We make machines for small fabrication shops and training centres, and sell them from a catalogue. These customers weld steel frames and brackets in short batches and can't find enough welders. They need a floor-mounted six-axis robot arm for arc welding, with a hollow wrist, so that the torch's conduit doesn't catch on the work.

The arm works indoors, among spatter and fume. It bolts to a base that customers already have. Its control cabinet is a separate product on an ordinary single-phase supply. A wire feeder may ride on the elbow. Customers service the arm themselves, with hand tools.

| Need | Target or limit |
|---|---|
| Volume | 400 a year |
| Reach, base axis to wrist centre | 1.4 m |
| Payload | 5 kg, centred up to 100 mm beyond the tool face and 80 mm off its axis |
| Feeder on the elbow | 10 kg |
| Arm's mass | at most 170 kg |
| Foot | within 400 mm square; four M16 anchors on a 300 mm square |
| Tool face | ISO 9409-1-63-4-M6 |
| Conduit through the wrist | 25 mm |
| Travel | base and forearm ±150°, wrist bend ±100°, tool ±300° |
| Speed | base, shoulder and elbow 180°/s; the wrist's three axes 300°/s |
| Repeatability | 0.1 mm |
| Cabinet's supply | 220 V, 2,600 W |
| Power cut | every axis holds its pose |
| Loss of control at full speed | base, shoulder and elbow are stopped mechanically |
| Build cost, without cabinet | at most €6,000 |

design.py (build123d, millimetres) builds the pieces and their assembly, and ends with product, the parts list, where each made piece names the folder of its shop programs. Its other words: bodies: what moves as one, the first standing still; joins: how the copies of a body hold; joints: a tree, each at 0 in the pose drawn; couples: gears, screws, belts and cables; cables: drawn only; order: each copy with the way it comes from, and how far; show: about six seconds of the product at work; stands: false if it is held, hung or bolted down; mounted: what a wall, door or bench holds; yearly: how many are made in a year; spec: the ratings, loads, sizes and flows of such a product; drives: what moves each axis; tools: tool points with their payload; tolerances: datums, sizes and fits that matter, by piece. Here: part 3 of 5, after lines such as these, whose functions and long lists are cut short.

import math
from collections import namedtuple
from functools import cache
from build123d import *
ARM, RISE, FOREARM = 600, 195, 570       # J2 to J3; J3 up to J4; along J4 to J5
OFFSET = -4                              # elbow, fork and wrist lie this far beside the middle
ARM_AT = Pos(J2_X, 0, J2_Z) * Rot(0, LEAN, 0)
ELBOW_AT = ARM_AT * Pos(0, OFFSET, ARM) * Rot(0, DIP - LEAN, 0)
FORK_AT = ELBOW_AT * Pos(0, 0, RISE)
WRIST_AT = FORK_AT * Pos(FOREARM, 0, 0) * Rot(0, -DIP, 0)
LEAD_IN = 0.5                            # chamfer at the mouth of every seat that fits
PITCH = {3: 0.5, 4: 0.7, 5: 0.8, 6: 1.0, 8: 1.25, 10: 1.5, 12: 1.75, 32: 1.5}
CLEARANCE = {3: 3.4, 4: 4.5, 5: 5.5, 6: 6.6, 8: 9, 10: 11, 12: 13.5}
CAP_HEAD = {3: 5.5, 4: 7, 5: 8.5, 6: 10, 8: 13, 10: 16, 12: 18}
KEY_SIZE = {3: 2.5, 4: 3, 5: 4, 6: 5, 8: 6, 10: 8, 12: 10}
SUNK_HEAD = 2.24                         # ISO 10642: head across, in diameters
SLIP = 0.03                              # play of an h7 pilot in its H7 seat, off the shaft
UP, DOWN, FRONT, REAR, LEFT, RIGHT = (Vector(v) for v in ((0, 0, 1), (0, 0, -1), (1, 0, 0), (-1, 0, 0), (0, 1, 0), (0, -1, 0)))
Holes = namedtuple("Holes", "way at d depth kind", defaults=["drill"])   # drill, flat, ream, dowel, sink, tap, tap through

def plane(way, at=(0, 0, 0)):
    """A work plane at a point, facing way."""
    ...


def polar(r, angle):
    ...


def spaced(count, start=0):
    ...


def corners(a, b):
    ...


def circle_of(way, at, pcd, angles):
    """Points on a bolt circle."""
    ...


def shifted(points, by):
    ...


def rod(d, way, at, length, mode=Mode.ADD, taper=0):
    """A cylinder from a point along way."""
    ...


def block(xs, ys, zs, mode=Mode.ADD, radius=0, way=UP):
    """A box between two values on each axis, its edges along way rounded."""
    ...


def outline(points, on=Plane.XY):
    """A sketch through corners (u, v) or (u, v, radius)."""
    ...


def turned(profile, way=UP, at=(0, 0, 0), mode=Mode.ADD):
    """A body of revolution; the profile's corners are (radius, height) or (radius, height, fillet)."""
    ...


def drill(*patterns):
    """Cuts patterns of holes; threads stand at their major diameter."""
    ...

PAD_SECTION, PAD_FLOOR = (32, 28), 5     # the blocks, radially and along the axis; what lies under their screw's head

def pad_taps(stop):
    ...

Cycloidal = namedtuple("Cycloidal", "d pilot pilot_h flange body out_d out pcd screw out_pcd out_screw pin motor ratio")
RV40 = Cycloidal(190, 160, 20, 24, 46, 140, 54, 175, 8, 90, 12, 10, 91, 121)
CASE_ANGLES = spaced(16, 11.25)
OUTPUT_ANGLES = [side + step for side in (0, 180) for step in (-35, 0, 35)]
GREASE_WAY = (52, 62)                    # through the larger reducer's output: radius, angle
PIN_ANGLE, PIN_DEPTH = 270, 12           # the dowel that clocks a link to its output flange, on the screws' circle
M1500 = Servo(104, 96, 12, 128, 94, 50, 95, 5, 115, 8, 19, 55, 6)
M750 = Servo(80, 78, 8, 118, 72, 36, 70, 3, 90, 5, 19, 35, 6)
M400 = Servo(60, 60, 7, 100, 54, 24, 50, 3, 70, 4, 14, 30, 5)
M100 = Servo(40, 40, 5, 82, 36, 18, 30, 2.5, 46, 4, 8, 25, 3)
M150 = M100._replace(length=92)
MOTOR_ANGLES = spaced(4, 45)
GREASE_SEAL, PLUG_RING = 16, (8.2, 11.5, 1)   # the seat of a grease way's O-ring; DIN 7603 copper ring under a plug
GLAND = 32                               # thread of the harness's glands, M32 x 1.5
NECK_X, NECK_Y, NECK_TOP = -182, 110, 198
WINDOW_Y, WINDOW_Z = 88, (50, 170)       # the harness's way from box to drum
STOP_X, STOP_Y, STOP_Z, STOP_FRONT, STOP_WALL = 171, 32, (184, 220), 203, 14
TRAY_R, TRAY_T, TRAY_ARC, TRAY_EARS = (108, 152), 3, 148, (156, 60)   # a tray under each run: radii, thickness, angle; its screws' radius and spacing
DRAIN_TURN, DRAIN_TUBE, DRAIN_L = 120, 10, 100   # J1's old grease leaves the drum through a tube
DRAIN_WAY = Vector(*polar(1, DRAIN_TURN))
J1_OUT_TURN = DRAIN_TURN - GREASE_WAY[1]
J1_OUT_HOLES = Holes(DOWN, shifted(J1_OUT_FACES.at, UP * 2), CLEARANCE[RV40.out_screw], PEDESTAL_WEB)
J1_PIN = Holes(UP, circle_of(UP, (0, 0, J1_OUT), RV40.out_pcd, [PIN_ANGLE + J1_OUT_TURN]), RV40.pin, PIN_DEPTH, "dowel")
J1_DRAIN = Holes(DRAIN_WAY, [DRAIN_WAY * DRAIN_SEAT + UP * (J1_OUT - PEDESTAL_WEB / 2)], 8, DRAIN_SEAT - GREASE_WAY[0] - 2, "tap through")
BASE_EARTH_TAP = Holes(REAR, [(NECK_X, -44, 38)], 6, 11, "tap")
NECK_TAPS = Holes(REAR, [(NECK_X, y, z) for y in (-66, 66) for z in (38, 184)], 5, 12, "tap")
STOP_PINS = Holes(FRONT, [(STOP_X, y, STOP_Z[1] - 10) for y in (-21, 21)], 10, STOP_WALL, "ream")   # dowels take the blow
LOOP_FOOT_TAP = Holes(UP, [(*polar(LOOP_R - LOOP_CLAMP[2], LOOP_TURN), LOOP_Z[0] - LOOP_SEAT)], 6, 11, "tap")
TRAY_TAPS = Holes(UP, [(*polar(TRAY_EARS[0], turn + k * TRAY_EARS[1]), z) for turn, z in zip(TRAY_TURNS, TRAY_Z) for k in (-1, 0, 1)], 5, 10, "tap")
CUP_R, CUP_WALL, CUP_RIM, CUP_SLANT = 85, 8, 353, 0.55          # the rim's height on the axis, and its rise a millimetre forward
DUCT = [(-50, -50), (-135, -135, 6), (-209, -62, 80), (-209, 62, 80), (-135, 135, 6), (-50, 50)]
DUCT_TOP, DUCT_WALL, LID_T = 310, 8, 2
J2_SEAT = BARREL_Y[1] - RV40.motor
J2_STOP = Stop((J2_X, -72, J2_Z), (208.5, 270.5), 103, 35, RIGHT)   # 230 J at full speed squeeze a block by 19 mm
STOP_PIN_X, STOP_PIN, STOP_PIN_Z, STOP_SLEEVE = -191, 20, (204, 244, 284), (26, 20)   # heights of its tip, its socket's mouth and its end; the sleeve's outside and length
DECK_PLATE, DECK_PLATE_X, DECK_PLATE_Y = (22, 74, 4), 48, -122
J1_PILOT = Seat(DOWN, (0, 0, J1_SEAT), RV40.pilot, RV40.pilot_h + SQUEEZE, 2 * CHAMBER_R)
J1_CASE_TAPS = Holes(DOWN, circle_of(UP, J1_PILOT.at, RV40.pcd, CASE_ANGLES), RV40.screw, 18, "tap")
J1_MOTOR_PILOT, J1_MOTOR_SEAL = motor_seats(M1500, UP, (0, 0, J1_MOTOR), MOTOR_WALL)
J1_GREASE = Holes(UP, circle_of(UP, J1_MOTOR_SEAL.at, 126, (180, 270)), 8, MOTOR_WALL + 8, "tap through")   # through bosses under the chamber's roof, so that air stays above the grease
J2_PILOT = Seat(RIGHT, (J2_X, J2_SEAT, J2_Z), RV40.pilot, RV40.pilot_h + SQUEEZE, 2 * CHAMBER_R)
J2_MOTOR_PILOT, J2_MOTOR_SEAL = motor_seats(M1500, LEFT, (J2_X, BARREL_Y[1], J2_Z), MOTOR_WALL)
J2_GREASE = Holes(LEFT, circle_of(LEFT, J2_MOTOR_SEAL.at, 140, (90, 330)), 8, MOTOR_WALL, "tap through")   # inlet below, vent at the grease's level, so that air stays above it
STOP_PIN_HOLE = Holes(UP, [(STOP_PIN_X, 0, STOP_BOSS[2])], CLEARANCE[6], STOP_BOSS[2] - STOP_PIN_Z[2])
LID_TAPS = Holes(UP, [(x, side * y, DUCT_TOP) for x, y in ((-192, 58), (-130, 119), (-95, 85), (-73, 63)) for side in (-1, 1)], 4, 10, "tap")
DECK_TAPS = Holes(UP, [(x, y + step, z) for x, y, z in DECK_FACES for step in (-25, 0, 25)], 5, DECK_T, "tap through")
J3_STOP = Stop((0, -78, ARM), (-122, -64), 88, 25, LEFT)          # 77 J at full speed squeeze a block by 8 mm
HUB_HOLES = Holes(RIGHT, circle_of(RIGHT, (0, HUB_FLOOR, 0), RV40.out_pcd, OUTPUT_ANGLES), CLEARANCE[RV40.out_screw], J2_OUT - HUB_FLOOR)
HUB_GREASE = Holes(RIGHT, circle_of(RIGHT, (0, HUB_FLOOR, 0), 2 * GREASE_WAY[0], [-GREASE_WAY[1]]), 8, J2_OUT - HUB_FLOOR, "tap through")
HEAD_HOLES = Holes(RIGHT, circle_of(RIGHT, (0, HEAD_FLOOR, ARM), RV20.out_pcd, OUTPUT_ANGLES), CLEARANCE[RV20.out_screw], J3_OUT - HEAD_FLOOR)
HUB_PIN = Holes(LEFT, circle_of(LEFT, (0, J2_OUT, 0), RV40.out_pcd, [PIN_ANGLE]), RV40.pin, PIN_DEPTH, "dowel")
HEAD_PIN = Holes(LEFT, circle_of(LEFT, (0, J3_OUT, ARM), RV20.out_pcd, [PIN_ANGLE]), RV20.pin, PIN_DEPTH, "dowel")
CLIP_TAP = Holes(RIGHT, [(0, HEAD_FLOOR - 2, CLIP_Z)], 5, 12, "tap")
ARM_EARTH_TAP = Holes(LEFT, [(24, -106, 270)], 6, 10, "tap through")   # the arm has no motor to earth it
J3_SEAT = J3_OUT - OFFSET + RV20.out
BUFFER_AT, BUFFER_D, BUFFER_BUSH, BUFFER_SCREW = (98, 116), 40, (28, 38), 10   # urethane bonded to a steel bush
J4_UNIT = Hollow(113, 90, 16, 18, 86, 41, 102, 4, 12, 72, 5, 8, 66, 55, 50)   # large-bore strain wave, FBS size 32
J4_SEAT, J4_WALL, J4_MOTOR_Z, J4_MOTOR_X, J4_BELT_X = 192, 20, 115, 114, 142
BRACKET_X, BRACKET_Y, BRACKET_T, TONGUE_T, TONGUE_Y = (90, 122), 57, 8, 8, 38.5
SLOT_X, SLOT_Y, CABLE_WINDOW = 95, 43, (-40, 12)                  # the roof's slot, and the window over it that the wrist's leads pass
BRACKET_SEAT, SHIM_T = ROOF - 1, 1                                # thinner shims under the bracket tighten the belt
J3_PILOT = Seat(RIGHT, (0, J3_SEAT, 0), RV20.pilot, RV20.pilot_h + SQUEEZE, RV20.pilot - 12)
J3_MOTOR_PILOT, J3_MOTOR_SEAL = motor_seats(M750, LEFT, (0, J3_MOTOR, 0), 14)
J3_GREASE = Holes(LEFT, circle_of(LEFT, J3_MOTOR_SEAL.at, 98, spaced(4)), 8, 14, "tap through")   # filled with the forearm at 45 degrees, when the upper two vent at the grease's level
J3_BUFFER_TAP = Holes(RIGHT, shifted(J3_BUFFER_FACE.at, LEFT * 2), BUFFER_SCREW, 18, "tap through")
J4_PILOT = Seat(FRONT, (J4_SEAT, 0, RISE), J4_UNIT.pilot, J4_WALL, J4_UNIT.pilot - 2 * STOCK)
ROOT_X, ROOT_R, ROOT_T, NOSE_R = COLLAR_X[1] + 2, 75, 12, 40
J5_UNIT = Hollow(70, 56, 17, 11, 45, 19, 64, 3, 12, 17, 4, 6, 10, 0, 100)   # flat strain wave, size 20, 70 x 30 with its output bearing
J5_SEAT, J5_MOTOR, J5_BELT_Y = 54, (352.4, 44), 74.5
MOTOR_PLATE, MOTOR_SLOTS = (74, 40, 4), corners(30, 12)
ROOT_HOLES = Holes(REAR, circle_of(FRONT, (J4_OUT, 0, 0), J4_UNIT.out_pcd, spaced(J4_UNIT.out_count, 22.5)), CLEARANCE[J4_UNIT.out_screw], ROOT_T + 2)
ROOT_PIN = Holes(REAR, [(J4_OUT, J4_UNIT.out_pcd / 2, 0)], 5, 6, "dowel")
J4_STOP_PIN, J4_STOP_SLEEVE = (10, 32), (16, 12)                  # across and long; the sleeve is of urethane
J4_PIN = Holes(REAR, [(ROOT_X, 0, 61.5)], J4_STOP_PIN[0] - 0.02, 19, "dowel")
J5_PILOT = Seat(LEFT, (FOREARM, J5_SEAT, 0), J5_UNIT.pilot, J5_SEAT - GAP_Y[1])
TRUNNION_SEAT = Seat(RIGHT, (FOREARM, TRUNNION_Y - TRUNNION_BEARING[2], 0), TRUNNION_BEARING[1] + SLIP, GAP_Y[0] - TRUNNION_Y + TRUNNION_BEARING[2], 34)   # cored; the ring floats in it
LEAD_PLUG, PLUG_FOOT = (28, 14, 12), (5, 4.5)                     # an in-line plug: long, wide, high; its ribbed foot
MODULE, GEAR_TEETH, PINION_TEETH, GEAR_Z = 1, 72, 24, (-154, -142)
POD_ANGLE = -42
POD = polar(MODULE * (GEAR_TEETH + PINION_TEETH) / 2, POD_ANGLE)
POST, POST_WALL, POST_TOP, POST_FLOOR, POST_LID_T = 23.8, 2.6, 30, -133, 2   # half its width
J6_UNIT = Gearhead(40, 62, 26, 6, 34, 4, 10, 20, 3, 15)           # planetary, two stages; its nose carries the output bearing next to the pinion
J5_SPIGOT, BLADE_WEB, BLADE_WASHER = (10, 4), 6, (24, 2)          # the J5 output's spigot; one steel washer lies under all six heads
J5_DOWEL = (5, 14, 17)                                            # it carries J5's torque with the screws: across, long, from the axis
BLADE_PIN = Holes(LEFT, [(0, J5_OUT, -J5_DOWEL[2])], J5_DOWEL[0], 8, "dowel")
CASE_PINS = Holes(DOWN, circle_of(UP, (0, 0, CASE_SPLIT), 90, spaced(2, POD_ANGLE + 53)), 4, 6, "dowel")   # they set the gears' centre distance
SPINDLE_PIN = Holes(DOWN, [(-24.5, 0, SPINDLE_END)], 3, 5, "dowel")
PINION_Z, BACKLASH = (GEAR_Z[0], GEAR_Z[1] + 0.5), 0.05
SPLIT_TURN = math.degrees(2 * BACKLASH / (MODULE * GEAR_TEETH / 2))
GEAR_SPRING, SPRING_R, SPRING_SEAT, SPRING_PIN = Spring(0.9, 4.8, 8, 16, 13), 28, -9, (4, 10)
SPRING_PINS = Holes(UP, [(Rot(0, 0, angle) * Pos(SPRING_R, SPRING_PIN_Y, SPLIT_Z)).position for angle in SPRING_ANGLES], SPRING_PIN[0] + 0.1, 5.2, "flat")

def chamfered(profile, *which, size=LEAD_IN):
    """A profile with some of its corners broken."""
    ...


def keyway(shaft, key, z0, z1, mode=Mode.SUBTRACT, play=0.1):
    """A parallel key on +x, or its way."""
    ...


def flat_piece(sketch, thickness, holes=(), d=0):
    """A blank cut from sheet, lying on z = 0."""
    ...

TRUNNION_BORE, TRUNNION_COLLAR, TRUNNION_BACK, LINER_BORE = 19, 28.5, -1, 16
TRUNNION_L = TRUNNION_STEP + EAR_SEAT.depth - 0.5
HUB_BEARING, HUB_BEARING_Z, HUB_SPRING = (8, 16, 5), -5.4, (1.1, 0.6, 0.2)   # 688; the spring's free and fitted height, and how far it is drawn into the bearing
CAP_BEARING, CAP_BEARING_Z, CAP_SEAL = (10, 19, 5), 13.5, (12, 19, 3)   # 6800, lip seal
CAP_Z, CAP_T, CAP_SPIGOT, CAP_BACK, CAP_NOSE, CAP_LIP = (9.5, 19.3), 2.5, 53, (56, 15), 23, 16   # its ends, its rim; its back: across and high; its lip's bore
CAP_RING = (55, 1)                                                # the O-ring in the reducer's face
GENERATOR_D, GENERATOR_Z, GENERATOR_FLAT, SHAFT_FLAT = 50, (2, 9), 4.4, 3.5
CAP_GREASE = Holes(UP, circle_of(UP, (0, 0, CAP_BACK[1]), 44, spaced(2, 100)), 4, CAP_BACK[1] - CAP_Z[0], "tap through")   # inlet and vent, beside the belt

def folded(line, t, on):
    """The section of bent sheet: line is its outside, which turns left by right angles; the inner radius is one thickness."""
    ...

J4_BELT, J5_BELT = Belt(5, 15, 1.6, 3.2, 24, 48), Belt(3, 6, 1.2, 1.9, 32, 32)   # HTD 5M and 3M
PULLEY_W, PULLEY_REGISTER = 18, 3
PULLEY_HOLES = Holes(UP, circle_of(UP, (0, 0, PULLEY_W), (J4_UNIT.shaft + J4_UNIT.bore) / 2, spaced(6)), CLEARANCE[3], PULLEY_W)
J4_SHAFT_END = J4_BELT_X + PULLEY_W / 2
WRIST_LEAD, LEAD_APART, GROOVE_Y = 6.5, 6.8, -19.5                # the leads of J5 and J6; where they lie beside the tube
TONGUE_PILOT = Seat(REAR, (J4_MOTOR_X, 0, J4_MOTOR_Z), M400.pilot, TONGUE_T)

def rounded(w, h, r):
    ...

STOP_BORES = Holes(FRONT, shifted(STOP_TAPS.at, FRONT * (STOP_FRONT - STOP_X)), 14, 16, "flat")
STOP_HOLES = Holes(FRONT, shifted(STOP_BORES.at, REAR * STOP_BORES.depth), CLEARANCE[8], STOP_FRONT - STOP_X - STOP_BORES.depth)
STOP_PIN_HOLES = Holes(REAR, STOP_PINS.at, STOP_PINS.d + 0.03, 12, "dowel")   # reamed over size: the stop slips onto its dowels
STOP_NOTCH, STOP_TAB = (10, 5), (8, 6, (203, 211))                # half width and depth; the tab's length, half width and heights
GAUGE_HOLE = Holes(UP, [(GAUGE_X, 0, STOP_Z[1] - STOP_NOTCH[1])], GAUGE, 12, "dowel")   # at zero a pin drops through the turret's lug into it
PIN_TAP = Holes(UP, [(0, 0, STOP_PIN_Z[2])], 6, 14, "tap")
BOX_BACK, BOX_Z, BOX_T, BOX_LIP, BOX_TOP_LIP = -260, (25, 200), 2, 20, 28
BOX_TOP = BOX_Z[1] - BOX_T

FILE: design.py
BOX_HOLES = Holes(REAR, shifted(NECK_TAPS.at, REAR * BOX_T), CLEARANCE[5], BOX_T)
BASE_EARTH_HOLE = Holes(REAR, shifted(BASE_EARTH_TAP.at, REAR * BOX_T), CLEARANCE[6], BOX_T)
CLINCH = (5.4, 0.9, 7.9, 2)                                       # M4 self-clinching nut: shank across and long, body across and high
PANEL_NUTS = Holes(REAR, [(BOX_BACK + BOX_T, y, z) for y in (-97, 97) for z in (42, 130, 184)], CLINCH[0], BOX_T)
BOX_LID_NUTS = Holes(UP, [(NECK_X - 19, y, BOX_TOP) for y in (-78, 78)], CLINCH[0], BOX_T)
PANEL_LID_NUTS = Holes(UP, [(BOX_BACK + 14, y, BOX_TOP) for y in (-78, 78)], CLINCH[0], BOX_T)
PANEL_LIP = (86, 22)                                              # half width, depth
EARTH_AT = Vector(-228, -NECK_Y, 140)
SOCKET_AT, SOCKET_CUT, SOCKET_SCREWS = Vector(BOX_BACK, 52, 88), (35, 82), corners(16, 51.5)   # heavy-duty connector, size 16B
SOCKET_NUTS = Holes(REAR, [SOCKET_AT + Vector(0, y, z) for y, z in SOCKET_SCREWS], CLINCH[0], BOX_T)
SIGNAL_HOLE = Holes(REAR, [(BOX_BACK, -10, 76)], GLAND + 0.3, BOX_T)   # the encoders' round socket
DOOR_AT, DOOR, DOOR_WAY = Plane((BOX_BACK - BOX_T, -34, 150), x_dir=LEFT, z_dir=FRONT), (114, 84), (88, 68)   # the cells' door and its opening
DOOR_SCREWS = [(-51.5, 0), (51.5, 0)]
DOOR_NUTS = Holes(REAR, [DOOR_AT.from_local_coords((x, y, BOX_T)) for x, y in DOOR_SCREWS], CLINCH[0], BOX_T)
BOARD, BOARD_HOLES, STANDOFF = (84, 64, 1.6), corners(38, 28), (4.2, 8)
BATTERY_PLUG, CELLS_AT = (24, -21), [(-26, 18), (-26, -2)]        # header and two AA holders on the board
HOLDER_HOLES = [(x + u, y + v) for x, y in CELLS_AT for u, v in ((2.75, 6), (49.25, -6))]   # Keystone 2460
BOARD_AT = DOOR_AT.offset(STANDOFF[1])
STANDOFF_HOLES = Holes(UP, [(x, y, BOX_T) for x, y in BOARD_HOLES], STANDOFF[0], BOX_T)
RELIEF = 2                                                        # slits beside the bends; sealer fills them before painting
PANEL_HOLES = Holes(REAR, shifted(PANEL_NUTS.at, REAR * BOX_T), CLEARANCE[4], BOX_T)


def make_duct_lid():
    with BuildSketch() as sketch:
        add(offset(outline(DUCT), -1.8, kind=Kind.INTERSECTION))
        Circle(CUP_R + 2, mode=Mode.SUBTRACT)
    return flat_piece(sketch.sketch, LID_T, LID_TAPS.at, CLEARANCE[4])


def make_deck_plate():
    return flat_piece(rounded(*DECK_PLATE[:2], 4), DECK_PLATE[2], [(0, y - DECK_PLATE_Y) for _, y, _ in DECK_TAPS.at[:3]], CLEARANCE[5])


def make_j1_stop():
    with BuildPart() as part:
        block((STOP_X, STOP_FRONT), (-STOP_Y, STOP_Y), STOP_Z)
        block((STOP_X, STOP_FRONT), (-STOP_NOTCH[0], STOP_NOTCH[0]), (STOP_Z[1] - STOP_NOTCH[1], STOP_Z[1]), Mode.SUBTRACT)
        block((STOP_FRONT, STOP_FRONT + STOP_TAB[0]), (-STOP_TAB[1], STOP_TAB[1]), STOP_TAB[2])
        drill(STOP_BORES, STOP_HOLES, STOP_PIN_HOLES, GAUGE_HOLE)
    return part.part


def stop_pin_profile():
    r, (low, _, high) = (STOP_PIN - SLIP) / 2, STOP_PIN_Z
    return chamfered([(0, high), (r, high), (r, low), (0, low)], 1, 2, size=1)


def make_j1_stop_pin():
    with BuildPart() as part:
        turned(stop_pin_profile())
        drill(PIN_TAP)
    return part.part


def make_harness_tray():
    with BuildSketch() as sketch:
        with BuildLine():
            arcs = [CenterArc((0, 0), r, -TRAY_ARC / 2, TRAY_ARC) for r in TRAY_R]
            Line(arcs[0] @ 0, arcs[1] @ 0)
            Line(arcs[0] @ 1, arcs[1] @ 1)
        make_face()
        ears = [polar(TRAY_EARS[0], k * TRAY_EARS[1]) for k in (-1, 0, 1)]
        with Locations(*ears):
            Circle(7.5)
    return flat_piece(sketch.sketch, TRAY_T, ears, CLEARANCE[5] + 1)

def make_connector_box():
    t, back, zone = BOX_T, BOX_BACK + BOX_T, 2 * BOX_T
    with BuildPart() as part:
        walls = [(back, BOX_LIP - NECK_Y), (back, -NECK_Y), (NECK_X, -NECK_Y), (NECK_X, NECK_Y), (back, NECK_Y), (back, NECK_Y - BOX_LIP)]
        extrude(folded(walls, t, Plane.XY.offset(BOX_Z[0] + zone)), BOX_TOP - BOX_Z[0] - 2 * zone, dir=UP)
        for side in (-1, 1):
            block((back + zone + 1, NECK_X - zone - 1), (side * NECK_Y, side * (NECK_Y - t)), (BOX_Z[0], BOX_TOP))
        floor = [(back + 0.5, BOX_Z[0]), (NECK_X, BOX_Z[0]), (NECK_X, BOX_TOP), (NECK_X - BOX_TOP_LIP, BOX_TOP)]
        extrude(folded(floor, t, Plane.XZ), NECK_Y - zone - 1, both=True)
        block((back + 0.5, NECK_X - zone - 1), (t + 0.5 - NECK_Y, NECK_Y - t - 0.5), (BOX_Z[0], BOX_Z[0] + t))
        block((NECK_X - t, NECK_X), (-WINDOW_Y, WINDOW_Y), WINDOW_Z, Mode.SUBTRACT, 20, FRONT)
        drill(BOX_HOLES, BASE_EARTH_HOLE, PANEL_NUTS, BOX_LID_NUTS, Holes(RIGHT, [EARTH_AT], CLEARANCE[6], t))
    return part.part


def make_rear_panel():
    with BuildPart() as part:
        block((BOX_BACK, BOX_BACK + BOX_T), (-NECK_Y, NECK_Y), (BOX_Z[0], BOX_TOP - 2 * BOX_T))
        for side in (-1, 1):
            block((BOX_BACK, BOX_BACK + BOX_T), (side * (PANEL_LIP[0] + RELIEF), side * NECK_Y), (BOX_Z[0], BOX_TOP))
        extrude(folded([(BOX_BACK + PANEL_LIP[1], BOX_TOP), (BOX_BACK, BOX_TOP), (BOX_BACK, BOX_Z[0])], BOX_T, Plane.XZ), PANEL_LIP[0], both=True)
        (_, y, z), (w, h) = SOCKET_AT, SOCKET_CUT
        block((BOX_BACK, BOX_BACK + BOX_T), (y - w / 2, y + w / 2), (z - h / 2, z + h / 2), Mode.SUBTRACT, 2, FRONT)
        extrude(DOOR_AT * rounded(*DOOR_WAY, 4), 2 * BOX_T, mode=Mode.SUBTRACT)
        drill(PANEL_HOLES, PANEL_LID_NUTS, SOCKET_NUTS, SIGNAL_HOLE, DOOR_NUTS)
    return part.part


def door_blank():
    return flat_piece(rounded(*DOOR, 5), BOX_T, DOOR_SCREWS, CLEARANCE[4])


def make_battery_door():
    with BuildPart() as part:
        add(door_blank())
        drill(STANDOFF_HOLES)
    return part.part


def make_box_lid():
    blank = Pos((BOX_BACK + NECK_X - 1) / 2, 0) * rounded(NECK_X - BOX_BACK - 1, 2 * NECK_Y, 3)
    return flat_piece(blank, BOX_T, BOX_LID_NUTS.at + PANEL_LID_NUTS.at, CLEARANCE[4])


def make_battery_board():
    with BuildPart() as part:
        add(flat_piece(rounded(*BOARD[:2], 3), BOARD[2], BOARD_HOLES, 3.2))
        drill(Holes(DOWN, HOLDER_HOLES, 2.6, BOARD[2]))
    return part.part


# ---------------------------------------------------------------- bought parts
def revolved(profile):
    with BuildPart() as part:
        turned(profile)
    return part.part


def tube(bore_d, d, z0, z1):
    return revolved([(bore_d / 2, z0), (d / 2, z0), (d / 2, z1), (bore_d / 2, z1)])


@cache
def screw(standard, d, length):
    """ISO 4762 cap, ISO 7380 button, ISO 10642 countersunk or ISO 4026 set screw."""
    r, edge = d / 2, min(0.12 * d, 0.6)
    head, key = {
        "ISO4762": ([(r, 0), (CAP_HEAD[d] / 2, 0), (CAP_HEAD[d] / 2, 0.9 * d), (0.45 * CAP_HEAD[d], d), (0, d)], KEY_SIZE[d]),
        "ISO7380": ([(r, 0), (min(0.95 * d, 7), 0), (min(0.95 * d, 7), 0.08 * d), (0.8 * d, 0.28 * d), (0.4 * d, 0.55 * d), (0, 0.55 * d)], 0.62 * d),
        "ISO10642": ([(r, -0.62 * d), (SUNK_HEAD * r, 0), (0, 0)], 0.62 * d),
        "ISO4026": ([(r, 0), (0, 0)], 0.5 * d)}[standard]
    with BuildPart() as part:
        turned([(0, -length), (r - edge, -length), (r, edge - length), *head])
        with BuildSketch(Plane.XY.offset(head[-1][1])):
            RegularPolygon(key / 2, 6, major_radius=False)
        extrude(amount=-0.4 * d, mode=Mode.SUBTRACT)
    return part.part


def o_ring(bore_d, cord=2):
    with BuildPart() as part:
        Torus((bore_d + cord) / 2, cord / 2)
    return part.part


def tapping_screw():
    """Pan head, ST2.9 x 9.5."""
    return revolved([(0, -9.5), (0.3, -9.5), (1.45, -7.2), (1.45, 0), (2.75, 0), (2.75, 1.4), (1.8, 2.4), (0, 2.4)])


def bearing_ring(size, outer):
    """The inner ring with its balls or rollers, or the outer ring with its seals"""
    inside, outside, width = size
    rim = (outside if outer else inside) / 2
    return revolved([(rim, width), (rim, 0), *stepped(inside / 2 + 0.16 * (outside - inside), 0, width, 0.02 * outer)])


def lip_seal(size):
    """Its open side faces +z, toward the grease."""
    shaft, rim, width = size[0] / 2, size[1] / 2, size[2]
    return revolved([(shaft + u * (rim - shaft), v * width) for u, v in ((1, 0), (1, 1), (0.7, 1), (0.7, 0.3), (0.45, 0.3), (0.3, 0.8), (0, 0.6), (0.25, 0))])


def female(holes):
    """The threads of a pattern, for a bought part's listing."""
    return [{"male": False, "d": holes.d, "pitch": PITCH[holes.d], "from": list(Vector(p)), "to": list(Vector(p) - holes.way * holes.depth)} for p in holes.at]


def motor_spots(m):
    return [polar(m.pcd / 2, angle) for angle in (MOTOR_ANGLES[::2] if m.square == M100.square else MOTOR_ANGLES)]


def motor_section(m, square, z, notched):
    with BuildSketch(Plane.XY.offset(z)) as sketch:
        radii = [0.1 * square, 0.26 * square] * 2 if m.square == M100.square else [0.1 * square] * 4
        add(outline([(*c, r) for c, r in zip(corners(square / 2, square / 2), radii)]))
        for x, y in motor_spots(m):
            reach = CAP_HEAD[m.screw] + 1.5
            with Locations(Location((x, y), math.degrees(math.atan2(y, x)))):
                if notched:
                    with Locations((reach, 0)):
                        RectangleRounded(3 * reach, 3 * reach, 1, mode=Mode.SUBTRACT)
                else:
                    Circle(CLEARANCE[m.screw] / 2, mode=Mode.SUBTRACT)
    return sketch.sketch


def brake_z(m):
    return round(0.72 * m.length)


def motor_plugs(m):
    """Power and encoder plug: height, where it starts, across, long; both point along +x."""
    return {M1500: [(63, m.body / 2, 27, 24), (m.length + 24, m.cap_d / 2, 27, 34)], M750: [(62, m.body / 2, 22, 14), (m.length + 15, m.cap_d / 2, 18, 16)],
            M400: [(40, m.body / 2, 14, 5)], M150: [(m.length + 5, m.cap_d / 2, 8, 2)], M100: [(68, m.body / 2 - 1, 8, 2), (m.length + 6, m.cap_d / 2, 8, 2)]}[m]


def plugs(m, z0, z1):
    for z, start, d, length in motor_plugs(m):
        if z0 < z < z1:
            turned([(0, -4), (d / 2 - 1, -4), (d / 2 - 1, length / 3), (d / 2, length / 3), (d / 2, length, 0.8), (0, length)], FRONT, (start, 0, z))


@cache
def motor_housing(m):
    """Flange, frame and stator, with both bearings."""
    with BuildPart() as part:
        extrude(motor_section(m, m.square, 0, False), m.flange)
        extrude(motor_section(m, m.body, m.flange, True), brake_z(m) - m.flange)
        rod(m.pilot - SLIP, DOWN, (0, 0, 0), m.pilot_h)
        plugs(m, 0, brake_z(m))
        rod(m.shaft + 0.1, UP, (0, 0, -m.pilot_h), m.length, Mode.SUBTRACT)
        rod(0.55 * m.body + 1, UP, (0, 0, m.flange + 2), brake_z(m) - m.flange - 8, Mode.SUBTRACT)
    return part.part


def shaft_tap(m):
    return Holes(DOWN, [(0, 0, -m.shaft_l)], 6, 18, "tap")


@cache
def motor_rotor(m):
    """Shaft with key, magnets, brake disc and encoder disc."""
    r, pack, brake = m.shaft / 2, 0.275 * m.body, (brake_z(m) + m.length) / 2
    with BuildPart() as part:
        turned([(0, -m.shaft_l), (r - 0.5, -m.shaft_l), (r, 0.5 - m.shaft_l), (r, m.flange + 2.1), (pack, m.flange + 2.1), (pack, brake_z(m) - 6.1), (r, brake_z(m) - 6.1),
                (r, brake - 1.5), (pack, brake - 1.5), (pack, brake + 1.5), (r, brake + 1.5), (r, m.length + 3), (0.8 * pack, m.length + 3), (0.8 * pack, m.length + 4), (0, m.length + 4)])
        keyway(m.shaft, m.key, 1 - m.shaft_l, -0.35 * m.shaft_l, Mode.ADD, 0)
        if m.shaft > 14:
            drill(shaft_tap(m))
    return part.part


@cache
def motor_brake(m):
    with BuildPart() as part:
        extrude(motor_section(m, m.body, brake_z(m), True), m.length - brake_z(m))
        plugs(m, brake_z(m), m.length)
        rod(m.shaft + 1, UP, (0, 0, 0), m.length, Mode.SUBTRACT)
        rod(0.55 * m.body + 2, UP, (0, 0, (brake_z(m) + m.length) / 2 - 1.8), 3.6, Mode.SUBTRACT)
    return part.part


@cache
def motor_encoder(m):
    r, z0, z1 = m.cap_d / 2, m.length, m.length + m.cap
    with BuildPart() as part:
        turned([(0.6 * r, z0), (r, z0), (r, z1 - 0.3 * m.cap), (r - 1.5, z1 - 0.3 * m.cap), (r - 1.5, z1, 0.2 * m.cap), (0, z1), (0, z1 - 0.35 * m.cap), (0.6 * r, z1 - 0.35 * m.cap)])
        turned([(0.4 * r, z1 - 1.5), (0.58 * r, z1 - 1.5), (0.58 * r, z1), (0.4 * r, z1)], mode=Mode.SUBTRACT)
        plugs(m, z0, z1)
    return part.part


def pilot_r(d):
    return (d - SLIP) / 2


def stepped(r, z0, z1, play=0.0):
    third = (z1 - z0) / 3
    return [(r + play, z0), (r + play, z0 + third - play), (r + 2 + play, z0 + third - play), (r + 2 + play, z1 - third + play), (r + play, z1 - third + play), (r + play, z1)]


@cache
def cycloidal_case(u):
    r = pilot_r(u.pilot)
    with BuildPart() as part:
        turned([*stepped(u.out_d / 2, -u.body, u.pilot_h, 0.05), (r - 0.5, u.pilot_h), (r, u.pilot_h - 0.5), (r, 0),
                (u.d / 2, 0), (u.d / 2, -u.flange), (u.pilot / 2, -u.flange), (u.pilot / 2, -u.body)])
        drill(Holes(UP, circle_of(UP, (0, 0, 0), u.pcd, CASE_ANGLES), CLEARANCE[u.screw], u.flange))
    return part.part


def output_taps(u):
    angles = OUTPUT_ANGLES if isinstance(u, Cycloidal) else spaced(u.out_count, 180 / u.out_count)
    return Holes(DOWN, circle_of(UP, (0, 0, -u.out), u.out_pcd, angles), u.out_screw, {12: 20, 10: 20, 5: 13, 4: 9}[u.out_screw], "tap")


@cache
def cycloidal_output(u):
    r = pilot_r(u.out_d)
    with BuildPart() as part:
        turned([(0, -u.out), (r - 0.5, -u.out), (r, 0.5 - u.out), *stepped(r, -u.body, u.pilot_h), (12, u.pilot_h), (12, -22), (0, -22)])
        drill(output_taps(u), Holes(DOWN, circle_of(UP, (0, 0, -u.out), u.out_pcd, [PIN_ANGLE]), u.pin, PIN_DEPTH + 0.5, "flat"))
        if u is RV40:
            drill(Holes(DOWN, [(*polar(GREASE_WAY[0], GREASE_WAY[1]), -u.out)], 6, u.out + u.pilot_h))
    return part.part


def gear_screw_seat(u, m):
    """Where the input gear's screw bears, so that 14 of it stand in the shaft."""
    return u.motor - m.shaft_l + 14 - (60 if u is RV40 else 80)


@cache
def input_gear(u, m):
    end, seat = u.motor - m.shaft_l, gear_screw_seat(u, m)
    with BuildPart() as part:
        turned([(5.5, -14), (11, -14), (11, u.pilot_h + 4), (16, u.pilot_h + 9), (16, end + 28), (m.shaft / 2, end + 28), (m.shaft / 2, end), (3.3, end), (3.3, seat), (5.5, seat)])
        keyway(m.shaft, m.key, end, end + 28)
    return part.part


J4_RING, J5_RING = 40, J5_UNIT.out_d / 2                          # radii of the crossed-roller bearings' inner rings
J5_CUP, J5_CUP_Z = 50.8, (-2, GENERATOR_Z[1])                     # the flexspline of size 20: its pitch circle, its ends


@cache
def wave_case(u):
    with BuildPart() as part:
        pilot = pilot_r(u.pilot)
        if u is J4_UNIT:
            turned([*stepped(J4_RING, -u.flange, 12, 0.05), (u.shaft / 2 + 0.05, 12.05), (u.shaft / 2 + 0.05, u.pilot_h), (pilot, u.pilot_h), (pilot, 0), (u.d / 2, 0), (u.d / 2, -u.flange)])
        else:
            cup, mouth, groove, floor = J5_CUP / 2 + 0.05, CAP_SPIGOT / 2, CAP_RING[0] / 2, u.flange - 0.75 * CAP_RING[1]
            turned([*stepped(J5_RING, -u.pilot_h, J5_CUP_Z[0] - 0.05, 0.05), (cup, J5_CUP_Z[0] - 0.05), (cup, J5_CUP_Z[1]), (mouth, J5_CUP_Z[1]), (mouth, u.flange),
                    (groove, u.flange), (groove, floor), (groove + 1.5, floor), (groove + 1.5, u.flange), (u.d / 2, u.flange), (u.d / 2, 0), (pilot, 0), (pilot, -u.pilot_h)])
        drill(Holes(UP, circle_of(UP, (0, 0, u.flange), u.pcd, spaced(u.count, 180 / u.count)), CLEARANCE[u.screw], 2 * u.flange))
    return part.part


@cache
def wave_output(u):
    r = pilot_r(u.out_d)
    with BuildPart() as part:
        if u is J4_UNIT:
            turned([(u.bore / 2, -u.out), (r, -u.out), (r, -u.flange - 0.5), (J4_RING, -u.flange - 0.5), *stepped(J4_RING, -u.flange, 12)[1:], (37, 12), (37, -22), (u.bore / 2, -22)])
            drill(Holes(DOWN, [(u.out_pcd / 2, 0, -u.out)], ROOT_PIN.d, ROOT_PIN.depth + 0.5, "flat"))
        else:
            (low, high), inside, spigot, seat = J5_CUP_Z, GENERATOR_D / 2 + 0.05, pilot_r(J5_SPIGOT[0]), (HUB_BEARING[1] + SLIP / 2) / 2
            end, floor = -u.out - J5_SPIGOT[1], HUB_BEARING_Z - HUB_SPRING[1]
            turned([(0, end), (spigot - LEAD_IN, end), (spigot, end + LEAD_IN), (spigot, -u.out), (J5_RING, -u.out), *stepped(J5_RING, -u.pilot_h, low - 0.05)[1:-1], (J5_RING, low),
                    (J5_CUP / 2, low), (J5_CUP / 2, high), (inside, high), (inside, low + 1), (13, low + 1), (13, 0), (seat + LEAD_IN, 0), (seat, -LEAD_IN), (seat, floor), (0, floor)])
            drill(Holes(DOWN, [(0, J5_DOWEL[2], -u.out)], J5_DOWEL[0], J5_DOWEL[1] - BLADE_PIN.depth, "flat"))
        drill(output_taps(u))
    return part.part


J4_SHAFT_TAPS = Holes(UP, shifted(PULLEY_HOLES.at, UP * (J4_SEAT - J4_SHAFT_END - PULLEY_W)), 3, 8, "tap")


@cache
def wave_generator(u):
    r = u.shaft / 2
    with BuildPart() as part:
        if u is J4_UNIT:
            end = J4_SEAT - J4_SHAFT_END
            turned([(u.bore / 2, -21.9), (r, -21.9), (r, -2), (36.9, -2), (36.9, 11.95), (r, 11.95), (r, end), (u.bore / 2, end)])
            drill(J4_SHAFT_TAPS)
        else:
            add(tube(u.shaft, GENERATOR_D, *GENERATOR_Z))
            block((-r - 1, -GENERATOR_FLAT), (-r, r), GENERATOR_Z)
    return part.part


def pulley_r(belt, teeth):
    return teeth * belt.pitch / 2 / math.pi - (0.57 if belt.pitch == 5 else 0.38)


def grooves(belt, teeth, z0, z1):
    """A pulley's hobbed grooves: a round floor and flanks that flare; their tip radii aren't drawn"""
    rim, r = pulley_r(belt, teeth), belt.groove / 2
    middle = Vector(rim - 0.36 * r, 0)
    with BuildSketch() as groove:
        with BuildLine():
            floor = ThreePointArc(*[middle + polar(r, angle) for angle in (105, 180, 255)])
            Polyline(floor @ 1, (rim + 0.1, -1.25 * r), (rim + 0.1, 1.25 * r), floor @ 0)
        make_face()
    extrude(Sketch([Pos(0, 0, z0) * Rot(0, 0, angle) * groove.sketch.face() for angle in spaced(teeth)]), z1 - z0, dir=UP, mode=Mode.SUBTRACT)


HUBS = {J4_BELT: (30, 7), J5_BELT: (12, 2)}                       # of the flanged pulleys: across and long


def hub_tap(belt):
    """The set screw's thread, opposite the key: in the hub, or between the teeth."""
    (hub, length), rim = HUBS[belt], pulley_r(belt, belt.small)
    if belt is J4_BELT:
        return Holes(REAR, [(-hub / 2, 0, belt.width / 2 + 1.5 + length / 2)], 4, hub / 2, "tap through")
    return Holes(REAR, [(-rim, 0, 0)], 3, rim, "tap through")


@cache
def pulley(belt, m):
    """A flanged catalogue pulley for a motor's shaft; the belt's middle is z = 0, and the hub points to +z."""
    r, half, (hub, length) = pulley_r(belt, belt.small), belt.width / 2 + 0.5, HUBS[belt]
    end = half + 1 + length
    with BuildPart() as part:
        turned([(m.shaft / 2, -half - 1), (r + 2, -half - 1), (r + 2, -half), (r, -half), (r, half), (r + 2, half), (r + 2, half + 1), (hub / 2, half + 1), (hub / 2, end), (m.shaft / 2, end)])
        grooves(belt, belt.small, -half, half)
        keyway(m.shaft, m.key, -half - 1, end)
        drill(hub_tap(belt))
    return part.part


CUP_FLOOR = J5_BELT_Y - J5_SEAT - CAP_Z[1] - 0.5                  # of the J5 pulley's recess
CUP_TAP = hub_tap(J5_BELT)._replace(at=shifted(hub_tap(J5_BELT).at, UP * (CUP_FLOOR - 2.5)))


def j5_pulley():
    """A catalogue pulley that its seller recesses for the cap's nose; the hub bears on the inner ring there."""
    r, half, bore_r, hub = pulley_r(J5_BELT, J5_BELT.large), J5_BELT.width / 2 + 0.5, M150.shaft / 2, HUBS[J5_BELT][0] / 2
    recess, ring = CAP_NOSE / 2 + 0.5, J5_BELT_Y - J5_SEAT - CAP_BEARING_Z - CAP_BEARING[2]
    with BuildPart() as part:
        turned([(bore_r, -half - 1), (r + 2, -half - 1), (r + 2, -half), (r, -half), (r, half), (r + 2, half), (r + 2, half + 1),
                (recess, half + 1), (recess, CUP_FLOOR), (hub, CUP_FLOOR), (hub, ring), (bore_r, ring)])
        grooves(J5_BELT, J5_BELT.large, -half, half)
        drill(CUP_TAP)
    return part.part


def j4_pulley():
    """A catalogue pulley that its seller bores and drills for the hollow shaft."""
    r, seat, bore_r = pulley_r(J4_BELT, J4_BELT.large), (J4_UNIT.shaft + SLIP) / 2, J4_UNIT.bore / 2
    with BuildPart() as part:
        turned(chamfered([(bore_r, PULLEY_W), (r, PULLEY_W), (r, -PULLEY_REGISTER), (seat, -PULLEY_REGISTER), (seat, 0), (bore_r, 0)], 3, size=0.4))
        grooves(J4_BELT, J4_BELT.large, -PULLEY_REGISTER, PULLEY_W)
        drill(PULLEY_HOLES)
    return part.part


def belt_loop(belt, apart):
    """A toothed belt round its pulleys, the large one on the origin, the small one on +x; its teeth aren't drawn"""
    big, small = pulley_r(belt, belt.large), pulley_r(belt, belt.small)
    lean = math.degrees(math.acos((big - small) / apart))
    with BuildPart() as part:
        for grow, mode in ((belt.back, Mode.ADD), (0, Mode.SUBTRACT)):
            with BuildSketch():
                with BuildLine():
                    a = ThreePointArc(*[polar(big + grow, angle) for angle in (lean, 180, -lean)])
                    b = ThreePointArc(*[Vector(apart, 0) + polar(small + grow, angle) for angle in (-lean, 0, lean)])
                    Line(a @ 1, b @ 0)
                    Line(b @ 1, a @ 0)
                make_face()
            extrude(amount=belt.width / 2, both=True, mode=mode)
    return part.part


GEARHEAD_TAPS = Holes(DOWN, circle_of(UP, (0, 0, 0), J6_UNIT.pcd, spaced(4, POD_ANGLE + 45)), J6_UNIT.screw, 8, "tap")
ADAPTER_TAPS = Holes(UP, [(x, y, J6_UNIT.length) for x, y in motor_spots(M100)], M100.screw, 8, "tap through")
GEARHEAD_END = Holes(DOWN, [(0, 0, -J6_UNIT.shaft_l)], 4, 9, "tap")


def gearhead_case():
    u = J6_UNIT
    with BuildPart() as part:
        turned([(6.05, -u.nose), ((u.pilot - SLIP) / 2, -u.nose), ((u.pilot - SLIP) / 2, 0), (u.d / 2, 0), (u.d / 2, u.length), (M100.pilot / 2, u.length), (M100.pilot / 2, u.length - 3),
                (7.05, u.length - 3), (7.05, 22.1), (13.05, 22.1), (13.05, 5.9), (6.05, 5.9)])
        with BuildSketch(Plane.XY.offset(u.length - 8)):
            add(outline([(*c, r) for c, r in zip(corners(20, 20), [4, 10.4] * 2)]))
            Circle(u.d / 2 - 1, mode=Mode.SUBTRACT)
        extrude(amount=8)
        drill(GEARHEAD_TAPS, ADAPTER_TAPS)
    return part.part


def gearhead_output():
    u, shoulder = J6_UNIT, PINION_Z[1] - POST_FLOOR
    with BuildPart() as part:
        turned([(0, -u.shaft_l), (u.shaft / 2, -u.shaft_l), (u.shaft / 2, shoulder), (6, shoulder), (6, 6), (13, 6), (13, 22), (7.1, 22), (7.1, 10), (0, 10)])
        keyway(u.shaft, u.key, 1 - u.shaft_l, shoulder - 1, Mode.ADD, 0)
        drill(GEARHEAD_END)
    return part.part


def gearhead_sun():
    end = J6_UNIT.length - M100.shaft_l
    with BuildPart() as part:
        turned([(0, 10.1), (7, 10.1), (7, J6_UNIT.length - 4), (M100.shaft / 2, J6_UNIT.length - 4), (M100.shaft / 2, end), (0, end)])
        keyway(M100.shaft, M100.key, end, J6_UNIT.length)
    return part.part


def buffer():
    """The urethane of the elbow's buffer, which runs on round the screw's head."""
    (bush, length), head = BUFFER_BUSH, CAP_HEAD[BUFFER_SCREW] / 2 + 0.25
    return revolved([(bush / 2, 0), (BUFFER_D / 2, 0), (BUFFER_D / 2, length + 12, 1.5), (head, length + 12), (head, length), (bush / 2, length)])


def stop_block(stop):
    with BuildPart() as part:
        extrude(rounded(*PAD_SECTION[::-1], 3), stop.length)
        drill(Holes(UP, [(0, 0, stop.length)], CAP_HEAD[6] + 1, stop.length - PAD_FLOOR, "flat"), Holes(UP, [(0, 0, PAD_FLOOR)], CLEARANCE[6], PAD_FLOOR))
    return part.part


def blanking_plug(hole, length):
    """Its ribs are squeezed by the hole."""
    return revolved([(0, 0), (hole / 2 + 0.2, 0), (hole / 2 + 0.2, length), (0, length)])


DRAIN_END, DRAIN_RING = Holes(UP, [(0, 0, DRAIN_L)], 6, 9, "tap through"), (6.2, 9.9, 1)
DRAIN_STUB, DRAIN_SPANNER = 12, (8, (25, 40))   # the tube's M8 end; its flats: across, and from where to where


def drain_tube():
    """It is drawn tighter on its ring than the plug in its end, so that it stays when the plug is undone."""
    r, (across, zs) = DRAIN_TUBE / 2, DRAIN_SPANNER
    with BuildPart() as part:
        turned([(2.5, -DRAIN_STUB), (4, -DRAIN_STUB), (4, 0), (r, 0), (r, DRAIN_L), (3, DRAIN_L), (3, DRAIN_L - DRAIN_END.depth), (2.5, DRAIN_L - DRAIN_END.depth)])
        for side in (-1, 1):
            block((side * across / 2, side * DRAIN_TUBE), (-r, r), zs, Mode.SUBTRACT)
    return part.part


def dowel(d, length):
    return revolved(chamfered([(0, 0), (d / 2, 0), (d / 2, length), (0, length)], 1, 2))


DIAMOND_FIT, DIAMOND_PLAY = 0.02, 0.05                            # on a diamond pin's shank, and off its head: with lands a quarter of it wide, it floats 0.1 each way


def diamond_pin(d, length):
    """Its head is relieved toward +x and -x, so that it clocks a link without fighting the pilot."""
    half, shank, head = length / 2, (d + DIAMOND_FIT) / 2, (d - DIAMOND_PLAY) / 2
    with BuildPart() as part:
        turned(chamfered([(0, 0), (shank, 0), (shank, half), (head, half), (head, length), (0, length)], 1, 4))
        for side in (-1, 1):
            relief = [(0, -0.72 * d), (side * d, -0.72 * d), (side * d, 0.72 * d), (0, 0.72 * d), (side * 0.38 * d, 0)]
            extrude(outline(relief, Plane.XY.offset(half)), half, dir=UP, mode=Mode.SUBTRACT)
    return part.part


def clinch_nut():
    shank, sunk, body, high = CLINCH
    return revolved([(2, -sunk), (shank / 2, -sunk), (shank / 2, 0), (body / 2, 0), (body / 2, high), (2, high)])


def grommet(hole, wall):
    """A barb catches behind the wall."""
    r = hole / 2
    return revolved([(r - 2, -wall - 2), (r - 0.5, -wall - 2), (r + 0.7, -wall), (r, -wall), (r, 0), (r + 3, 0), (r + 3, 2.5, 1.5), (r - 2, 2.5, 1)])


GLAND_THREAD, GLAND_BORE = 7, 24


def gland():
    """Its insert grips each cable of the bundle; drawn as one bore"""
    with BuildPart() as part:
        with BuildSketch():
            RegularPolygon(18, 6, major_radius=False)
        extrude(amount=5)
        turned([(0, -GLAND_THREAD), (GLAND / 2, -GLAND_THREAD), (GLAND / 2, 5), (17, 5), (17, 20, 5), (0, 20)])
        rod(GLAND_BORE, UP, (0, 0, -GLAND_THREAD), 30, Mode.SUBTRACT)
    return part.part


def trunnion_liner():
    """It is slit, so that it goes over the leads."""
    inside, outside, back, end = LINER_BORE / 2, TRUNNION_BORE / 2 + 0.15, TRUNNION_BACK, TRUNNION_L + 0.5
    return revolved([(inside, end, 1), (outside, end), (outside, back), (outside + 1.5, back), (outside + 1.5, back - 1.5), (inside, back - 1.5, 2.5)])


WINDOW_HOLES = [(100, -33), (100, -25)]                           # where the leads of J6 and J5 pass the roof


def window_grommet():
    """It fills the bracket's window and grips both leads."""
    top = BRACKET_SEAT + BRACKET_T
    with BuildPart() as part:
        block((SLOT_X - 0.1, J4_MOTOR_X + 0.1), (CABLE_WINDOW[0] - 0.1, CABLE_WINDOW[1] + 0.1), (BRACKET_SEAT, top), radius=4.6)
        block((SLOT_X - 1.5, J4_MOTOR_X + 1.5), (CABLE_WINDOW[0] - 1.5, CABLE_WINDOW[1] + 1.5), (top, top + 1), radius=6)
        drill(Holes(UP, [(x, y, top + 1) for x, y in WINDOW_HOLES], WRIST_LEAD + 0.2, BRACKET_T + 1))
    return part.part


def lead_plug():
    """Both halves of a keyed in-line plug, on their foot."""
    long, wide, high = LEAD_PLUG
    with BuildPart() as part:
        block((-long / 2, long / 2), (-wide / 2, wide / 2), (0, high), radius=2, way=FRONT)
        rod(PLUG_FOOT[0] + 0.06, DOWN, (0, 0, 0), PLUG_FOOT[1])
    return part.part


ANGLED_PLUG = (18, 13, 9, 18)                                     # across and long; its outlet's place and length


def angled_plug():
    """It locks on the J4 motor's socket; z = 0 is the socket's end, and the lead leaves along +x."""
    d, length, middle, outlet = ANGLED_PLUG
    socket_r = motor_plugs(M400)[0][2] / 2 - 0.02
    with BuildPart() as part:
        turned([(0, 0), (socket_r, 0), (socket_r, -3.5), (d / 2, -3.5), (d / 2, length + 3, 2), (0, length + 3)])
        rod(length, FRONT, (0, 0, middle), outlet)
    return part.part


CLIP = (44, 42, 14, 28, 19)                                       # wide, high, thick, bore, mouth


def conduit_clip():
    wide, high, thick, bore_d, mouth = CLIP
    with BuildPart() as part:
        with BuildSketch(Plane.XZ):
            add(outline([(-wide / 2, 0), (wide / 2, 0), (wide / 2, high, 6), (-wide / 2, high, 6)]))
            with Locations((0, high - bore_d / 2 - 4)):
                Circle(bore_d / 2, mode=Mode.SUBTRACT)
            with Locations((0, high)):
                Rectangle(mouth, bore_d, mode=Mode.SUBTRACT)
        extrude(amount=thick / 2, both=True)
        drill(Holes(UP, [(0, 0, 15)], 10, 10, "flat"), Holes(UP, [(0, 0, 5)], CLEARANCE[5], 5))
    return part.part


def harness_clamp(bore_d, width, apart, thread=6):
    with BuildPart() as part:
        block((-apart, 7), (-width / 2, width / 2), (0, 2))
        turned([(bore_d / 2, -width / 2), (bore_d / 2 + 2.2, -width / 2), (bore_d / 2 + 2.2, width / 2), (bore_d / 2, width / 2)], LEFT, (-apart, 0, bore_d / 2 + 2.5))
        drill(Holes(UP, [(0, 0, 2)], CLEARANCE[thread], 2))
    return part.part


EARTH_TAP = Holes(DOWN, [(0, 0, 0)], 6, 12, "tap through")


LOCK_WASHER_T, LUG_T, LUG_END = 0.7, 0.8, (19, 0, 2.6)


def ring_lug():
    with BuildPart() as part:
        rod(11, UP, (0, 0, 0), LUG_T)
        block((0, 12), (-2, 2), (0, LUG_T))
        rod(2 * LUG_END[2] - 0.2, REAR, LUG_END, 9)
        drill(Holes(UP, [(0, 0, LUG_T)], 6.4, LUG_T))
    return part.part


def earth_block():
    with BuildPart() as part:
        block((-10, 10), (-10, 10), (0, 12), radius=2)
        drill(EARTH_TAP)
    return part.part


SOCKET_H, SOCKET_IN, HOOD_L, HOOD, INSERT = 29, 18, 88, (43, 93.5), (34, 77.5)
SIGNAL_IN = 20


def socket():
    """The panel half, with its insert and locking lever; z points out of the box."""
    with BuildPart() as part:
        extrude(rounded(HOOD[0], 2 * SOCKET_SCREWS[0][1] + 10, 4), 5)
        extrude(rounded(*HOOD, 5), SOCKET_H)
        extrude(Pos(0, 0, -SOCKET_IN) * rounded(*INSERT, 2), SOCKET_IN + SOCKET_H + 12)
        for side in (-1, 1):
            block((side * HOOD[0] / 2, side * 25), (-38, 38), (12, SOCKET_H + 14), radius=5, way=FRONT)
        drill(Holes(UP, [(x, y, 5) for x, y in SOCKET_SCREWS], CLEARANCE[4], 5))
    return part.part


def plug_hood():
    with BuildPart() as part:
        for z, size in ((SOCKET_H, HOOD), (SOCKET_H + 56, HOOD), (SOCKET_H + HOOD_L, (38, 52))):
            with BuildSketch(Plane.XY.offset(z)):
                RectangleRounded(*size, 6)
        loft(ruled=True)
        extrude(Pos(0, 0, SOCKET_H) * rounded(*INSERT, 2), 12, mode=Mode.SUBTRACT)
        extrude(Pos(0, 0, SOCKET_H + 30) * rounded(36, 82, 3), 26, mode=Mode.SUBTRACT)
    return part.part


def signal_socket():
    return revolved([(0, -SIGNAL_IN), (14, -SIGNAL_IN), (14, -12), (GLAND / 2, -12), (GLAND / 2, 0), (19, 0), (19, 4), (14, 4), (14, 22), (0, 22)])


def signal_plug():
    return revolved([(0, 22), (14, 22), (14, 8), (17, 8), (17, 30), (15, 32), (15, 62), (11, 66), (11, 80, 2), (0, 80)])


def lock_nut():
    with BuildPart() as part:
        with BuildSketch():
            RegularPolygon(18, 6, major_radius=False)
            Circle(GLAND / 2, mode=Mode.SUBTRACT)
        extrude(amount=5)
    return part.part


# ---------------------------------------------------------------- places
HERE = Location()
FRAMES = {"base": HERE, "turret": HERE, "lower arm": ARM_AT, "elbow": ELBOW_AT, "fork": FORK_AT, "wrist": WRIST_AT, "flange": WRIST_AT}


def seated(frame, way, at, turn=0):
    """The place of a part whose z points along way."""
    return frame * plane(way, at).location * Rot(0, 0, turn)


J1_AT = seated(HERE, UP, J1_PILOT.at)
J2_AT = seated(HERE, LEFT, J2_PILOT.at)
J2_OUT_AT = seated(ARM_AT, LEFT, (0, J2_SEAT, 0))
J3_AT = seated(ELBOW_AT, LEFT, J3_PILOT.at)
J3_OUT_AT = seated(ARM_AT, LEFT, (0, J3_SEAT + OFFSET, ARM))
J4_AT = seated(ELBOW_AT, REAR, J4_PILOT.at)
J5_AT = seated(FORK_AT, LEFT, J5_PILOT.at)
J5_OUT_AT = seated(WRIST_AT, LEFT, (0, J5_SEAT, 0))
J6_AT = seated(WRIST_AT, UP, (*POD, POST_FLOOR))
# A gap of the pinion meets a tooth of the wheel, and the springs hold it against one flank.
MESH = POD_ANGLE + 180 + 180 / PINION_TEETH + POD_ANGLE * GEAR_TEETH / PINION_TEETH + SPLIT_TURN / 2 * GEAR_TEETH / PINION_TEETH
PINION_AT = seated(WRIST_AT, UP, (*POD, 0), MESH)
J4_PULLEY_AT = seated(ELBOW_AT, REAR, (J4_SHAFT_END, 0, RISE))
J4_SMALL_AT = seated(ELBOW_AT, REAR, (J4_BELT_X, 0, J4_MOTOR_Z), 90)
J5_SMALL_AT = seated(FORK_AT, RIGHT, (J5_MOTOR[0], J5_BELT_Y, J5_MOTOR[1]), 180)
J5_LARGE_AT = seated(FORK_AT, RIGHT, (FOREARM, J5_BELT_Y, 0))
J5_PLATE_AT = seated(FORK_AT, RIGHT, (J5_MOTOR[0], J5_SEAT + MOTOR_PLATE[2], J5_MOTOR[1]))
J5_RUN = Vector(J5_MOTOR[0] - FOREARM, J5_MOTOR[1])
SOCKET_PLACE = seated(HERE, REAR, SOCKET_AT)
LUG_AT = seated(HERE, LEFT, EARTH_AT + LEFT * (BOX_T + LOCK_WASHER_T), 90)
BASE_LUG_AT = seated(HERE, REAR, BASE_EARTH_HOLE.at[0] + REAR * LOCK_WASHER_T)
ARM_LUG_AT = seated(ARM_AT, LEFT, Vector(ARM_EARTH_TAP.at[0]) + LEFT * LOCK_WASHER_T, 270)
CLIP_AT = seated(ARM_AT, RIGHT, CLIP_TAP.at[0])
SIGNAL_PLACE = seated(HERE, REAR, SIGNAL_HOLE.at[0])

DRAIN_AT = seated(HERE, DRAIN_WAY, J1_DRAIN.at[0] + DRAIN_WAY * PLUG_RING[2])
TRUNNION_AT = seated(WRIST_AT, LEFT, (0, TRUNNION_SEAT.at[1], 0))
HUB_BEARING_AT, CAP_BEARING_AT = J5_AT * Pos(0, 0, HUB_BEARING_Z), J5_AT * Pos(0, 0, CAP_BEARING_Z)
GUIDE_AT = ELBOW_AT * Pos(0, 0, RISE)
J4_PLUG_AT, J4_PLUG_TURN = Vector(J4_MOTOR_X - motor_plugs(M400)[0][0], 0, J4_MOTOR_Z - M400.body / 2 - motor_plugs(M400)[0][3]), 65   # behind the belt hatch; its outlet looks at the gland
J2_BLOCKS_AT, J3_BLOCKS_AT = ([frame * Plane(taps.at[0], x_dir=LEFT, z_dir=taps.way).location for taps in pad_taps(stop)] for stop, frame in ((J2_STOP, HERE), (J3_STOP, ARM_AT)))

MOTORS = {   # size, place, body that carries it
    "J1": (M1500, seated(HERE, UP, J1_MOTOR_SEAL.at, 90), "turret"),
    "J2": (M1500, seated(HERE, LEFT, J2_MOTOR_SEAL.at), "turret"),
    "J3": (M750, seated(ELBOW_AT, LEFT, J3_MOTOR_SEAL.at, -90), "elbow"),
    "J4": (M400, seated(ELBOW_AT, REAR, TONGUE_PILOT.at, 90), "elbow"),
    "J5": (M150, seated(FORK_AT, RIGHT, (J5_MOTOR[0], J5_SEAT, J5_MOTOR[1]), 180), "fork"),
    "J6": (M100, seated(WRIST_AT, UP, (*POD, POST_FLOOR + J6_UNIT.length), 180), "wrist"),
}
GEAR_AT = {"J1": J1_AT * Rot(0, 0, 90), "J2": J2_AT, "J3": J3_AT * Rot(0, 0, -90)}


def over(frame, holes, lift=0):
    """Places of screws that bear lift above a pattern."""
    return [seated(frame, holes.way, Vector(p) + holes.way * lift) for p in holes.at]


def motor_screws(joint):
    m, at, _ = MOTORS[joint]
    return [at * Pos(x, y, m.flange) for x, y in motor_spots(m)]


def set_screw(at, tap, bears, length):
    """Its tip lies bears from the axis."""
    return over(at, tap, bears + length - tap.depth)


END_WASHER_T = 2.5
M12_WASHER, M10_WASHER, M5_WASHER = (13, 24, 2.5), (10.5, 20, 2), (5.3, 10, 1)   # 300 HV: they spread the screws' load on the aluminium links
ROOT_SEATS = over(FORK_AT, ROOT_HOLES._replace(way=FRONT), ROOT_T)
RINGS = {   # bore, outside and thickness; body; places
    "J1 tube ring": (PLUG_RING, "base", over(HERE, J1_DRAIN)),
    "J1 drain ring": (DRAIN_RING, "base", over(DRAIN_AT, DRAIN_END)),
    "J1 plug ring": (PLUG_RING, "turret", over(HERE, J1_GREASE)),
    "J2 plug ring": (PLUG_RING, "turret", over(HERE, J2_GREASE)),
    "Hub plug ring": (PLUG_RING, "lower arm", over(ARM_AT, HUB_GREASE)),
    "J3 plug ring": (PLUG_RING, "elbow", over(ELBOW_AT, J3_GREASE)),
    "J5 plug ring": ((4.2, 7.9, 1), "fork", over(J5_AT, CAP_GREASE)),
    "J2 output washer": (M12_WASHER, "lower arm", over(ARM_AT, HUB_HOLES)),
    "J3 output washer": (M10_WASHER, "lower arm", over(ARM_AT, HEAD_HOLES)),
    "J4 output washer": (M5_WASHER, "fork", ROOT_SEATS),
    "J3 buffer bush": ((CLEARANCE[BUFFER_SCREW], *BUFFER_BUSH), "elbow", over(ELBOW_AT, J3_BUFFER_TAP)),
}
DOWELS = {   # frame, holes, length, body, the piece that it is pressed into; the retainer shuts the springs' pins in
    "J1 stop dowel": (HERE, STOP_PINS._replace(depth=STOP_PIN_HOLES.depth), 2 * STOP_PIN_HOLES.depth, "base", "Base"),
    "J1 dowel": (HERE, J1_PIN, 2 * PIN_DEPTH, "base", "Base"),
    "J2 dowel": (ARM_AT, HUB_PIN, 2 * PIN_DEPTH, "lower arm", "Lower arm"),
    "J3 dowel": (ARM_AT, HEAD_PIN, 2 * PIN_DEPTH, "lower arm", "Lower arm"),
    "J4 dowel": (FORK_AT, ROOT_PIN, 2 * ROOT_PIN.depth, "fork", "Fork"),
    "J4 stop pin": (FORK_AT, J4_PIN, J4_STOP_PIN[1], "fork", "Fork"),
    "J5 dowel": (WRIST_AT, BLADE_PIN, J5_DOWEL[1], "wrist", "J5 reducer output"),
    "Gear cover dowel": (WRIST_AT, CASE_PINS, 2 * CASE_PINS.depth, "wrist", "Wrist housing"),
    "Spring pin": (WRIST_AT, SPRING_PINS, SPRING_PIN[1], "flange", None),
    "Flange dowel": (WRIST_AT, SPINDLE_PIN, 2 * SPINDLE_PIN.depth, "flange", "J6 spindle"),
}
DIAMONDS = {"J1 dowel": PIN_ANGLE + J1_OUT_TURN, "J2 dowel": PIN_ANGLE, "J3 dowel": PIN_ANGLE, "J4 dowel": 0}   # pins beside a pilot: the angle at which each stands
NUTS = {"Panel nut": (PANEL_NUTS, "Connector box"), "Box lid nut": (BOX_LID_NUTS, "Connector box"), "Panel lid nut": (PANEL_LID_NUTS, "Rear panel"),
        "Socket nut": (SOCKET_NUTS, "Rear panel"), "Door nut": (DOOR_NUTS, "Rear panel")}
# The screws of reducers and stops are of class 12.9 and tightened by torque; on or in aluminium, to that of class 8.8.
CAP, BUTTON, SUNK, GRUB = "ISO4762", "ISO7380", "ISO10642", "ISO4026"
SCREWS = {   # standard, thread, length, body, places
    "J1 stop screw": (CAP, 8, 30, "base", over(HERE, STOP_HOLES)),
    "Box screw": (CAP, 5, 12, "base", over(HERE, BOX_HOLES)),
    "Panel screw": (BUTTON, 4, 8, "base", over(HERE, PANEL_HOLES)),
    "Box lid screw": (BUTTON, 4, 8, "base", over(HERE, BOX_LID_NUTS, BOX_T) + over(HERE, PANEL_LID_NUTS, BOX_T)),
    "Socket screw": (CAP, 4, 10, "base", over(HERE, SOCKET_NUTS, 5)),
    "Door screw": (BUTTON, 4, 8, "base", over(HERE, DOOR_NUTS, BOX_T)),
    "Board screw": (BUTTON, 3, 8, "base", [BOARD_AT.location * Pos(x, y, BOARD[2]) for x, y in BOARD_HOLES]),
    "Earth screw": (CAP, 6, 14, "base", [LUG_AT * Pos(0, 0, LUG_T)]),
    "Base earth screw": (CAP, 6, 12, "base", [BASE_LUG_AT * Pos(0, 0, LUG_T)]),
    "J1 drain plug": (BUTTON, 6, 8, "base", over(DRAIN_AT, DRAIN_END, DRAIN_RING[2])),
    "Tray screw": (BUTTON, 5, 10, "base", over(HERE, TRAY_TAPS, TRAY_T)),
    "Lower loop clamp screw": (CAP, 6, 10, "base", over(HERE, LOOP_FOOT_TAP, 2)),
    "J1 output screw": (CAP, 12, 40, "base", over(HERE, J1_OUT_HOLES)),
    "J1 case screw": (CAP, 8, 40, "turret", over(HERE, J1_CASE_TAPS, RV40.flange)),
    "J1 motor screw": (CAP, 8, 25, "turret", motor_screws("J1")),
    "J1 gear screw, thread lock": (CAP, 6, 60, "J1 rotor", [seated(J1_AT, DOWN, (0, 0, gear_screw_seat(RV40, M1500)))]),
    "J1 grease plug": (BUTTON, 8, 12, "turret", over(HERE, J1_GREASE, PLUG_RING[2])),
    "Stop pin screw, thread lock": (CAP, 6, 20, "turret", over(HERE, STOP_PIN_HOLE)),
    "Duct lid screw": (BUTTON, 4, 10, "turret", over(HERE, LID_TAPS, LID_T)),
    "Deck plate screw": (BUTTON, 5, 12, "turret", over(HERE, DECK_TAPS, DECK_PLATE[2])),
